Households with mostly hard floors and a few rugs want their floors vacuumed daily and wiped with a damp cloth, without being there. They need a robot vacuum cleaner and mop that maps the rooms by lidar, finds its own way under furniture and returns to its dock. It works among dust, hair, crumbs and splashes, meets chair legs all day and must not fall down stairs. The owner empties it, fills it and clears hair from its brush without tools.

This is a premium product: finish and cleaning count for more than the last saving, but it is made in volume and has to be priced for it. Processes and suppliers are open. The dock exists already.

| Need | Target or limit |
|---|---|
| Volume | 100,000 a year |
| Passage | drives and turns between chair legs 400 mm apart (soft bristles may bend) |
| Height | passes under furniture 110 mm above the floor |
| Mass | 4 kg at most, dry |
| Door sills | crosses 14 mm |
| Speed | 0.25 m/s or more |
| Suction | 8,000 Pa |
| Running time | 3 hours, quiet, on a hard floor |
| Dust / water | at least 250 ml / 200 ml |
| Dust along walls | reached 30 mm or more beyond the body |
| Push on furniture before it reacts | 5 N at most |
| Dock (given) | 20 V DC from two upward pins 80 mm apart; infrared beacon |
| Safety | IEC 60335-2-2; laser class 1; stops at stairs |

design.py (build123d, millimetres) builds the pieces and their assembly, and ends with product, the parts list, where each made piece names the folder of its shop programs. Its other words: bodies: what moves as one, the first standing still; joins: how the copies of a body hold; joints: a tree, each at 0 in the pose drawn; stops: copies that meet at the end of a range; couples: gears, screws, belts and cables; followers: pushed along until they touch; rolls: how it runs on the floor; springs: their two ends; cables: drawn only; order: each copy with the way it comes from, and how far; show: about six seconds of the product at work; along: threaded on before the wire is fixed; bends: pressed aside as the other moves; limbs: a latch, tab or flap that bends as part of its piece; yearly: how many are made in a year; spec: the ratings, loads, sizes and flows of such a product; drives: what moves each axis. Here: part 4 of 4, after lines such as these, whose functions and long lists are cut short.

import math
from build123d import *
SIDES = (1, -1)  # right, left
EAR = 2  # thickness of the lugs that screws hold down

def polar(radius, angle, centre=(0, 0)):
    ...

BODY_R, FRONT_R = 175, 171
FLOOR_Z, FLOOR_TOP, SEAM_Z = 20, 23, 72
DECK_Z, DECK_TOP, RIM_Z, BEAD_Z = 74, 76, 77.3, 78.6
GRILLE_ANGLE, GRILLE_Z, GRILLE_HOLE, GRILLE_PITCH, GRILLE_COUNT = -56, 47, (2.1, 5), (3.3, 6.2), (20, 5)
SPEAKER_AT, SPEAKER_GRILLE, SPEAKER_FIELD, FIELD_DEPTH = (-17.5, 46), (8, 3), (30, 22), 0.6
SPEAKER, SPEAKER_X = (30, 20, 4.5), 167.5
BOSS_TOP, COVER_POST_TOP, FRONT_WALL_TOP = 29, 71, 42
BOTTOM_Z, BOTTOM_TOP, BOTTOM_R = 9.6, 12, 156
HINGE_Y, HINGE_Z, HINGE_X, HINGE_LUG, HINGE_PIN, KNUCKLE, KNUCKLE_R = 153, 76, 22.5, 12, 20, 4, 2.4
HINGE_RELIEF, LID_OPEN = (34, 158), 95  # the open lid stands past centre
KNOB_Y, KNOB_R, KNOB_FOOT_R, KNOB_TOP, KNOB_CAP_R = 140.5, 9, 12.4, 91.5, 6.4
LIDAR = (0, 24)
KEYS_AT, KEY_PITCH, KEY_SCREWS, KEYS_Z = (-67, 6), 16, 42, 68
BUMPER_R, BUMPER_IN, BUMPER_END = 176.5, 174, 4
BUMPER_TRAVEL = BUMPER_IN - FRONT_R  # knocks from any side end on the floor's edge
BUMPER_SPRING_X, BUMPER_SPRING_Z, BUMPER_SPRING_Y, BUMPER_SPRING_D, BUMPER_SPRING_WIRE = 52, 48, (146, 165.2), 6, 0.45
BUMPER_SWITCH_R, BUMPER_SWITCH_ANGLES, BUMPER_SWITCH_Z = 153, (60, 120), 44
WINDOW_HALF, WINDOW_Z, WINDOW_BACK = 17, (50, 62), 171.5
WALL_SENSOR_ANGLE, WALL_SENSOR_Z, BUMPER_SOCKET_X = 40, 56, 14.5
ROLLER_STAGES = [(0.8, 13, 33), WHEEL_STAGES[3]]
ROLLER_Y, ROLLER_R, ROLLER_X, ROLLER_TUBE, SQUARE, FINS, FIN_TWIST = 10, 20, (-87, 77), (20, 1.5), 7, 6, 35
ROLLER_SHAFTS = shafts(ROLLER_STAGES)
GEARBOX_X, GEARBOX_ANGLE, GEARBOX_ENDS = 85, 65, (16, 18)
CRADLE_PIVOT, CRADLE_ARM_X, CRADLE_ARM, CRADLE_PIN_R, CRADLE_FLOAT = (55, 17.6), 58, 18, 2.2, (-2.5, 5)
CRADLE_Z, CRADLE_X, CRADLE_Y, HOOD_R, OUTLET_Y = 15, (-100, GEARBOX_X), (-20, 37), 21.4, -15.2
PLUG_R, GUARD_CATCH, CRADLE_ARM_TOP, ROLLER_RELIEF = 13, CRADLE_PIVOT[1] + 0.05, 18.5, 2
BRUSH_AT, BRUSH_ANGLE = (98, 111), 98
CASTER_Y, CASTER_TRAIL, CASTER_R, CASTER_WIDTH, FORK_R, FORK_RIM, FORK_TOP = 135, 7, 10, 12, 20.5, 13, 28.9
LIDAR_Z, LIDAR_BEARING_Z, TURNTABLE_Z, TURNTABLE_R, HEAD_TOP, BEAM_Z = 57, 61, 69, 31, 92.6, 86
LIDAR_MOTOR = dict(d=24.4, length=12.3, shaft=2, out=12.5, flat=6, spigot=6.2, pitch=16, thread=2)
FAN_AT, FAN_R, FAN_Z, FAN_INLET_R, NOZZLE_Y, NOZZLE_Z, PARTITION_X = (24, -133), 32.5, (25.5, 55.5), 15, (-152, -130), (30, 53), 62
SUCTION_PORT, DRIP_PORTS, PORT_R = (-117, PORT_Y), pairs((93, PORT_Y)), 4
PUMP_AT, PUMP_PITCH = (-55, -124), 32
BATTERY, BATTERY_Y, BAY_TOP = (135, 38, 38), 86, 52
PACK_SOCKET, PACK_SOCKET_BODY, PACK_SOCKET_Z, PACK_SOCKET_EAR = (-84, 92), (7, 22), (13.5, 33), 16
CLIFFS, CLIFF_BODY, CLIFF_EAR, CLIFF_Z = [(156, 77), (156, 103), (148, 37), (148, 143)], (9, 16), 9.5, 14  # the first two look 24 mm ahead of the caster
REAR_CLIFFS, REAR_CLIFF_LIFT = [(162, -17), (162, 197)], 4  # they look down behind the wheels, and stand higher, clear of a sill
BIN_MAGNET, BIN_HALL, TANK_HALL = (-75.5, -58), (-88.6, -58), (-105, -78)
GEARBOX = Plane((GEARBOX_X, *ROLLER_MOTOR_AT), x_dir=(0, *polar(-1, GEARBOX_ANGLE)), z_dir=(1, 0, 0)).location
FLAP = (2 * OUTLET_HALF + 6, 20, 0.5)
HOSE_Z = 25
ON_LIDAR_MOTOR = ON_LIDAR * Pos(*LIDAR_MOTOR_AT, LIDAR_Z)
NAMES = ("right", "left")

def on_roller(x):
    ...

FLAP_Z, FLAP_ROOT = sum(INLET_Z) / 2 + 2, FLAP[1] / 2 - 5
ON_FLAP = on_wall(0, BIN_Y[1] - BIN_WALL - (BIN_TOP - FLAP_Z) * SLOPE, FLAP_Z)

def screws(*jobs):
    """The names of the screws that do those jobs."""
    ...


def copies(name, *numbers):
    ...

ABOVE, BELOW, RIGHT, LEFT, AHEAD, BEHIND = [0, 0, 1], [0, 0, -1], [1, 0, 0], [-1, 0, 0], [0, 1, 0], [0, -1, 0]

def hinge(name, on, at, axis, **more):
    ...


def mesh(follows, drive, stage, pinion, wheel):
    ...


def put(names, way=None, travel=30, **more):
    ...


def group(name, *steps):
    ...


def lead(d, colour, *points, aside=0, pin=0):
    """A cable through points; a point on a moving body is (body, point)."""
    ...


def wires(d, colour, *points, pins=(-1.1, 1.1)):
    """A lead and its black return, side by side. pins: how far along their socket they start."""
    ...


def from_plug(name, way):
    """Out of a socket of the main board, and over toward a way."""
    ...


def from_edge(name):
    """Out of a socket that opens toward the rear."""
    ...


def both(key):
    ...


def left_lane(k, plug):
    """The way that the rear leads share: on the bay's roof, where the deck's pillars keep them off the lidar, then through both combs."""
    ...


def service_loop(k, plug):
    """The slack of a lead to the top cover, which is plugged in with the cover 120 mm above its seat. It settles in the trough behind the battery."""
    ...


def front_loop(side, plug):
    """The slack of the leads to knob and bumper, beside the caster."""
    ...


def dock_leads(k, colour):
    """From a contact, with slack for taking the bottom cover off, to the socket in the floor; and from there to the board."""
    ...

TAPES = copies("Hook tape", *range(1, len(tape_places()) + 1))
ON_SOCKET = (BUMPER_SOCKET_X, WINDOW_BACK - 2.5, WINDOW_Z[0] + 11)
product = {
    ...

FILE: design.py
    "joints": [
        *both("joints"),
        hinge("lid", "chassis", (0, HINGE_Y, HINGE_Z), LEFT, range=[0, LID_OPEN], holds_by="hand"),  # magnets keep it shut, its weight open
        # The bumper floats: it gives way to the rear and up to 2.6 mm to either side, and trips the switch on the side that is hit.
        {"name": "bumper", "type": "slide", "on": "chassis", "moves": "bumper", "at": [0, BUMPER_R, BUMPER_SPRING_Z], "axis": BEHIND,
         "range": [0, BUMPER_TRAVEL]},
        hinge("caster", "chassis", (0, CASTER_Y, FORK_TOP), ABOVE),
        hinge("caster roller", "caster", (0, CASTER_Y - CASTER_TRAIL, CASTER_R), LEFT),
        hinge("cradle", "chassis", (0, *CRADLE_PIVOT), LEFT, range=list(CRADLE_FLOAT), holds_by="load", lifted=True),
        hinge("roller", "cradle", on_roller(0).position, LEFT),  # its underside sweeps to the rear, into the outlet
        hinge("roller gear", "cradle", (GEARBOX * Pos(ROLLER_SHAFTS[1], 0)).position, LEFT),
        hinge("roller rotor", "cradle", GEARBOX.position, LEFT),
        hinge("side brush", "chassis", (*BRUSH_AT, BOTTOM_Z), ABOVE),
        hinge("lidar", "chassis", (*LIDAR, LIDAR_BEARING_Z), ABOVE),
        hinge("lidar rotor", "chassis", ON_LIDAR_MOTOR.position, ABOVE),
        hinge("fan", "chassis", (*FAN_AT, FAN_Z[0]), ABOVE),
    ],
    "stops": [
        *both("stops"),
        {"joint": "lid", "at": 0, "between": ["Lid-1", "Top cover-1"]}, {"joint": "lid", "at": LID_OPEN, "between": ["Lid-1", "Top cover-1"]},
        {"joint": "bumper", "at": 0, "between": ["Bumper strip-1", "Chassis-1"]},
        {"joint": "bumper", "at": BUMPER_TRAVEL, "between": ["Bumper-1", "Chassis-1"]},
        {"joint": "cradle", "at": CRADLE_FLOAT[0], "between": ["Cradle-1", "Bottom cover-1"]},
        {"joint": "cradle", "at": CRADLE_FLOAT[1], "between": ["Cradle-1", "Chassis-1"]},
    ],
    "couples": [
        *both("couples"),
        mesh("roller gear", "roller", ROLLER_STAGES[1], "Third gear-3", "Socket gear-1"),
        mesh("roller rotor", "roller gear", ROLLER_STAGES[0], "Roller pinion-1", "Third gear-3"),
        {"follows": "lidar rotor", "drive": "lidar", "between": ["Lidar pulley-1", "Turntable-1"], "belt": "Lidar belt-1"},
    ],
    "followers": both("followers"),
    "springs": both("springs"),
    "bends": [["Bellows-1", "Bin-1"], ["Bellows-1", "Chassis-1"], ["Bellows-1", "Top cover-1"]],
    "limbs": [{"name": "flap", "of": "Bin flap-1", "box": [[-FLAP[0], -FLAP[1], -1], [FLAP[0], FLAP_ROOT, 2]],
               "at": list((ON_FLAP * Pos(0, FLAP_ROOT, FLAP[2])).position), "axis": LEFT, "range": [0, 70]}],
    "rolls": {"along": AHEAD, "wheels": [["right wheel", "Tyre-1"], ["left wheel", "Tyre-2"], ["caster roller", "Caster roller-1"]]},
    "drives": [
        *both("drives"),
        {"joint": "roller", "by": ["Roller motor-1", "Roller motor rotor-1"], "rated": 0.08, "peak": 0.35,
         "speed": 7800},  # 13 mN m at 9,900 rpm, through 7.6:1
        {"joint": "side brush", "by": ["Brush gearmotor-1", "Brush gearmotor shaft-1"], "rated": 0.03, "peak": 0.12, "speed": 960},
        {"joint": "lidar", "by": ["Lidar motor-1", "Lidar motor rotor-1"], "rated": 0.004, "peak": 0.01, "speed": 1980},
        {"joint": "fan", "by": ["Fan-1", "Fan impeller-1"], "rated": 0.015, "peak": 0.02, "speed": 180000},
    ],
    # Rails. Pack: 14.4 V behind a 10 A fuse and the main switch, which the first key closes and the controller holds; switched off, the robot draws 40 uA.
    #   Running, it takes 7 A at most. All motors stalled take 11 A, which fuse and plugs bear for the half second until the controller lets go.
    #   The dock's 20 V pass a 2 A fuse to the charger chip (1.2 A, 16.76 V), which also wakes a flat pack, and to the 5 V converter.
    #   5 V, 2 A from that converter. 3.3 V, 1 A from a second one, for controller, map computer and sensors.
    # On 14.4 V: wheel motors (a DRV8871 bridge each, 1.3 A stalled; plugs "right wheel" and "left wheel", which carry the encoders too), roller motor and
    #   side brush (low-side switches with shunts, 3 A and 0.5 A; "roller", "side brush"), fan (its own driver, 4.2 A, PWM in and speed out; "fan").
    # On 5 V: pump and lidar motor (low-side switches; "pump", "lidar motor"), range finder (load switch, then the coils; "lidar"), speaker ("speaker").
    # On 3.3 V, each to an input of the controller: cliff sensors ("cliff 1" to "cliff 4"; the rear two share the drop switches' plugs), bumper and drop switches, homing receivers and wall sensor ("bumper"),
    #   all-round receiver ("beacon"), speed gate ("lidar"), Hall sensors ("bin", "tank"), keys ("keys").
    # There is no stop button and no brake: drop switches, cliff sensors, overcurrent and the watchdog turn the drivers off, and the bridges short the wheel motors.
    #   A drop switch counts after half a second, so that a wheel that dips behind a sill doesn't stop the run.
    "cables": [
        *both("cables"),
        # Plus, thermistor and minus: from the board to the socket in the floor, where the pack is plugged in from below
        *(wire for k, d, colour, pole in ((-1, 2, "red", PACK_SOCKET[1]), (0, 1.2, "white", PACK_SOCKET[1] - 4), (1, 2, "black", PACK_SOCKET[1] - 8)) for wire in (
            lead(d, colour, *((x + 4 * k, y, z) for x, y, z in from_edge("battery")[:2]), (-52 + 3 * k, 76 - 2 * k, 66), (-70, 72 - 2 * k, 65), (-84, 77 - 3 * k, 56),
                 (PACK_SOCKET[0], pole, 42), (PACK_SOCKET[0], pole, PACK_SOCKET_Z[1])),
            lead(d, colour, *((x, pole + y, 16) for x, y in ((-BATTERY[0] / 2, 0), (-74, 1), (PACK_SOCKET[0] + PACK_SOCKET_BODY[0] / 2, 0)))))),
        *dock_leads(0, "red"), *dock_leads(1, "black"),
        *wires(1.6, "red", *from_plug("roller", -90), (49, 60, 68), (46, 47, 63), ("cradle", (42, 38, 57)), ("cradle", (47.3, 34, 56))),
        *wires(1.2, "red", *from_plug("side brush", 20), (86, 86, 64), (88, 88, 52)),
        *wires(1, "white", *from_plug("speaker", -30), (70, 72, 71), (110, 62, 70), (138, 42, 70), (154, 15, 66), (155, -12, 54),
               (SPEAKER_X - 4.3, *SPEAKER_AT)),
        # To the top cover: speed gate, fixed coil, lidar motor, keys and all-round receiver
        *wires(1, "yellow", *service_loop(0, "lidar"), (4, 62, 53), (0, 62, 58), (0, 58.5, 61), pins=(1.25, 2.5)),
        *wires(1.2, "yellow", *service_loop(1, "lidar"), (4, 40, 50), (0, 27, 52), (*LIDAR, LIDAR_Z), (LIDAR[0], LIDAR[1] + 2.4, LIDAR_Z + 4), pins=(-2.5, -1.25)),
        *wires(1, "red", *service_loop(2, "lidar motor"), (-8, 50, 48), (-28, 48, 40), (-40, 48, 39), (-43, 48, LIDAR_Z - LIDAR_MOTOR["length"])),
        *wires(1.2, "white", *service_loop(3, "keys"), (-8, 45, 51), (-30, 30, 52), (-54, 13, 56), (*KEYS_AT, KEYS_Z - 1.6), pins=(-1.9, 1.9)),
        *wires(1, "blue", *front_loop(-1, "beacon"), (-12, 148, 56), (-2, 143, 63), (0, KNOB_Y, DECK_Z - 0.5)),
        *wires(1, "yellow", *(("lidar", (LIDAR[0], LIDAR[1] + y, z)) for y, z in ((2.6, TURNTABLE_Z - 2), (0, TURNTABLE_Z + 1), (0.5, 76), (4, 80))),
               pins=(0, 0)),
        # To the rear
        *wires(1.2, "red", *left_lane(0, "pump"), (-94, -76, 65), (-91, -102, 58), (-89, -117, 45), (PUMP_AT[0] - 25.8, PUMP_AT[1], 38)),
        *wires(1.8, "blue", *left_lane(1, "fan"), (-97, -72, 66), (-91, -100, 64), (-76, -112, 60), (-36, -123, 55), (FAN_AT[0] - FAN_R + 0.3, FAN_AT[1], 46),
               pins=(-6, -2)),
        *wires(1, "green", *left_lane(2, "bin"), (-92.5, -52, 60), (-92, -57, 40), (*BIN_HALL, FLOOR_TOP + 3)),
        *wires(1, "green", *left_lane(3, "tank"), (-104, -66, 56), (*TANK_HALL, FLOOR_TOP + 3)),
        # To the front
        *wires(1, "yellow", *from_plug("cliff 1", 90), (53, 140, 62), (44, 147, 57), (38, 151, 46), (*polar(*CLIFFS[0]), BOSS_TOP + EAR)),
        *wires(1, "yellow", *from_plug("cliff 2", 100), (-37, 141, 60), (-38, 150, 46), (*polar(*CLIFFS[1]), BOSS_TOP + EAR)),
        *(wire for k, (name, side) in enumerate(zip(NAMES, SIDES)) for wire in (
            *wires(1, "yellow", *from_plug(f"cliff {k + 3}", 90 - side * 100), (side * 106, 102, 62), (side * 118, 90, 44),
                   (*polar(*CLIFFS[k + 2]), BOSS_TOP + EAR)),
            *wires(1, "yellow", *from_plug(f"{name} drop", 90 - side * 100), (side * 92, 94, 69), (side * 106, 70, 69), (side * 136, 39, 70),
                   (side * 152, 13, 68), (side * 155, -12, 56), (side * 155, -42, 46),
                   (*polar(*REAR_CLIFFS[k]), BOSS_TOP + REAR_CLIFF_LIFT + EAR), pins=(-5.5, -3.3)),
            *wires(1, "white", *from_plug(f"{name} bump", 90 - side * 30), (side * 75, 136, 65),
                   (*polar(BUMPER_SWITCH_R + 6, BUMPER_SWITCH_ANGLES[k]), BUMPER_SWITCH_Z + 10)))),
        # The bumper's lead hangs out of the open front, and is plugged into its socket with the bumper still 70 mm off
        *wires(1.2, "blue", *front_loop(1, "bumper"), (17, 155, 55), ("bumper", (BUMPER_SOCKET_X, WINDOW_BACK - 5, 56)), pins=(-2.5, 2.5)),
        *(wire for x in (6, -6) for wire in wires(0.8, "blue", *(("bumper", spot) for spot in (
            ON_SOCKET, (12.5, 168.5, 66 - x / 4), (x + 2.5, 168.5, 65.5 - x / 4), (x, WINDOW_BACK - 2.5, WINDOW_Z[0] + 9.5))), pins=(0, 0))),
        *wires(1, "blue", ("bumper", (BUMPER_SOCKET_X + 2, 168.5, 58)),
               *(("bumper", (*polar(BUMPER_IN - 4, angle), 58)) for angle in (78, 66, 54, WALL_SENSOR_ANGLE + 3.3)), pins=(0, 0)),
        lead(4, "white", (*SUCTION_PORT, HOSE_Z), (*SUCTION_PORT, 30), (-116.8, -86.7, 35), (-115, -94, 44), (-109, -106, 46), (-97, -122, 45), (-80, -138, 44),
             (-60, -146, 42), (-40, -150, 40), (-24, -149, 37), (-16, -140, 36), (-21, -131.5, 36), (PUMP_AT[0] + 27, PUMP_AT[1] - 7, 36)),
        lead(4, "white", (PUMP_AT[0] + 27, PUMP_AT[1], 36), (-21, -123.5, 36), (-14, -116, 32), (-13, -105, 25.6), (-6, -95.5, 25.2), (14, -93.5, 25.2),
             (60, -93.5, 25.2), (74, -93.5, 25.3), (83, -92.8, 27), (92, -93, 33), (101, -87, 40), (108, -79, 49), (102, -78, 58), (94, -84, 52), (*DRIP_PORTS[0], 40),
             (*DRIP_PORTS[0], 31), (*DRIP_PORTS[0], HOSE_Z)),
        lead(4, "white", (PUMP_AT[0] + 27, PUMP_AT[1] + 7, 36), (-22, -116.5, 37), (-17, -112, 44), (-24, -107, 52), (-50, -106, 52), (-80, -108, 53),
             (-91, -100, 53), (-93, -89, 47), (*DRIP_PORTS[1], 38), (*DRIP_PORTS[1], 31), (*DRIP_PORTS[1], HOSE_Z)),
    ],
    "order": [
        put("Chassis-1"),
        group("caster", put("Caster fork-1"), put("Caster stem-1", BELOW, 45), put("Caster roller-1", BELOW), put("Caster axle-1", RIGHT),
              put("Grip ring-1", in_place="opened")),
        put("@caster", BELOW, 40),
        put([*copies("Cliff sensor", 1, 2, 3, 4, 5, 6), *copies("Bumper switch", 1, 2), *copies("Hall sensor", 1, 2), *copies("Water port", 1, 2, 3), "Pump-1",
             "Pack socket-1", "Exhaust liner-1", "Fan mount-1"], ABOVE, 65),
        put(["Brush gearmotor-1", "Brush gearmotor shaft-1"], ABOVE, 70), put(screws("floor"), ABOVE, 55),
        *both("order"),
        put(screws("housings"), BELOW), put(screws("springs", "drop switches"), ABOVE),

        group("roller gearbox", put("Gearbox case-1"), put(["Drive bearing outer ring-1", "Drive bearing inner ring-1"], RIGHT), put("Gear pin-7", RIGHT),
              put(["Roller motor-1", "Roller motor rotor-1"], LEFT), put(screws("roller motor"), RIGHT), put("Roller pinion-1", RIGHT),
              put("Socket gear-1", RIGHT), put("Third gear-3", RIGHT),
              put("Gearbox cover-1", RIGHT), put(screws("gearbox"), RIGHT)),
        group("roller", put("Roller tube-1"), put("Roller sleeve-1", RIGHT, 170), put("Drive plug-1", RIGHT), put("Idle plug-1", LEFT),
              put("Felt ring-1", RIGHT), put("Felt ring-2", LEFT),
              put(["Idle bearing inner ring-1", "Idle bearing outer ring-1"], LEFT)),
        group("guard", put("Roller guard-1"), put("Guard lip-1", BELOW)),
        group("cradle", put("Cradle-1"), put("@roller gearbox", RIGHT, 50), put(screws("gearbox ears"), RIGHT),
              put("@roller", path=[[-6, 0, -0.7], [0, 0, -45]], turn={"at": [GEARBOX_X - 5, ROLLER_Y, ROLLER_R - PLUG_R + 2], "axis": BEHIND, "angle": 6.5}),
              put("@guard", path=[[0, 1, 0], [0, 0, -30]], turn={"at": [0, CRADLE_Y[1], GUARD_CATCH], "axis": RIGHT, "angle": 7})),
        put("@cradle", BELOW, 80), put("Bellows-1", ABOVE, 60),
        put("Battery pad-1", BELOW, 55), put("Battery-1", BELOW, 55),
        group("bottom cover", put("Bottom cover-1"), put(copies("Charge contact", 1, 2), BELOW)),
        put("@bottom cover", BELOW), put(screws("bottom cover"), BELOW),

        put(["Fan-1", "Fan impeller-1"], ABOVE, 55),
        group("duct", put("Duct-1"), put("Duct lid-1", ABOVE), put("Duct gasket-1", AHEAD), put("Fan mount-2", BELOW, 40)),
        put("@duct", ABOVE, 50),
        group("speaker", put("Speaker panel-1"), put("Speaker-1", LEFT)),
        put("@speaker", ABOVE, 60), put("Main board-1", ABOVE), put(screws("duct", "panel", "board"), ABOVE, 60),

        group("turntable", put("Turntable-1"), put("Turning coil-1", BELOW), put("Range finder-1", ABOVE), put(screws("optics"), ABOVE)),
        group("lidar", put("Lidar base-1"), put(["Fixed coil-1", "Speed gate-1"], ABOVE),
              put(["Lidar bearing inner ring-1", "Lidar bearing outer ring-1"], ABOVE),
              put(["Lidar motor-1", "Lidar motor rotor-1"], BELOW), put(screws("lidar motor"), ABOVE), put("Lidar pulley-1", ABOVE), put("@turntable", ABOVE),
              put("Lidar belt-1", in_place="wound"), put("Lidar hood-1", ABOVE), put(screws("hood"), ABOVE)),
        group("turret", put("Turret guard-1"), put("Turret cap-1", ABOVE), put("Turret ring-1", ABOVE)),
        group("knob", put("Knob-1"), put("Knob cap-1", ABOVE), put("Beacon receiver-1", BELOW)),
        group("top", put("Top cover-1"), put("@knob", ABOVE), put("@turret", ABOVE), put(screws("turret"), BELOW), put("@lidar", BELOW, 45),
              put("Key board-1", BELOW), put(screws("lidar", "keys"), BELOW), put("Magnet-1", ABOVE)),
        put("@top", ABOVE, 120), put(screws("top cover"), ABOVE),

        group("bumper", put("Bumper-1"), put("Bumper window-1", BEHIND), put([*copies("Homing receiver", 1, 2), "Bumper socket-1", "Wall sensor-1"], BEHIND),
              put(copies("Bumper spring", 1, 2), BEHIND)),
        put("@bumper", AHEAD, 180), put("Bumper strip-1", BELOW), put(screws("strip"), BELOW),
        group("side brush", put("Brush hub-1"), *(put(f"Tuft-{k + 1}", [*polar(1, BRUSH_ANGLE + 120 * k), 0]) for k in range(3))),
        put("@side brush", BELOW),

        group("bin lid", put("Bin lid-1"), put("Bin seal-1", BELOW)),
        group("bin", put("Bin-1"), put("Bin magnet-1", ABOVE, 55), put("Bin flap-1", path=[[0, -5, 0], [0, 0, 50]]), put("Filter-1", BEHIND),
              put("@bin lid", ABOVE)),
        put("@bin", ABOVE, 80),
        group("lid", put("Lid-1"), put("Arc trim-1", ABOVE), put("Magnet-2", BELOW), put("Hinge pin-1", RIGHT), put("Hinge pin-2", LEFT)),
        put("@lid", ABOVE, 45, turn={"at": [0, HINGE_Y, HINGE_Z], "axis": LEFT, "angle": 45}),

        put(copies("Tank rail", 1, 2), BELOW), put(screws("rails"), BELOW),
        group("tank lid", put("Tank lid-1"), put("Magnet-3", ABOVE), put("Tank plug-1", ABOVE)),
        group("tank", put("Tank-1"), put("@tank lid", ABOVE), put(TAPES, BELOW), put("Mop cloth-1", BELOW)),
        put("@tank", BEHIND, 140), put("Label-1", BEHIND),
    ],
    "show": [
        {"move": {"roll": 300, "lidar": 1080, "side brush": 720, "roller": 1440, "fan": 2880}, "seconds": 2.5, "steady": True},
        {"move": {"bumper": BUMPER_TRAVEL, "cradle": 3, "lidar": 1260, "side brush": 840, "roller": 1680}, "seconds": 0.4, "steady": True},
        {"move": {"bumper": 0, "cradle": 0, "roll": 100, "caster": 180, "lidar": 1800, "side brush": 1200, "roller": 2400, "fan": 4320}, "seconds": 1.4,
         "steady": True},
        {"move": {"lid": LID_OPEN}, "seconds": 1.2},
        {"move": {"lid": 0}, "seconds": 1},
    ],
    "spec": {
        "size": [None, None, 97], "grams": 3300,
        # Quiet, on a hard floor: fan 10 W, roller 6, wheels 3.5, side brush 1, lidar and board 4.5. At full suction with every motor at its rating: 98 W, 56 minutes
        "volts": 14.4, "watts": 25, "run_hours": 3,
        "flows": [{"of": "air", "bar": 0.08, "in": [0, ROLLER_Y - 22, 34], "out": [*polar(BODY_R - 8, GRILLE_ANGLE), GRILLE_Z], "open": {"flap": 60}}],
    },
}
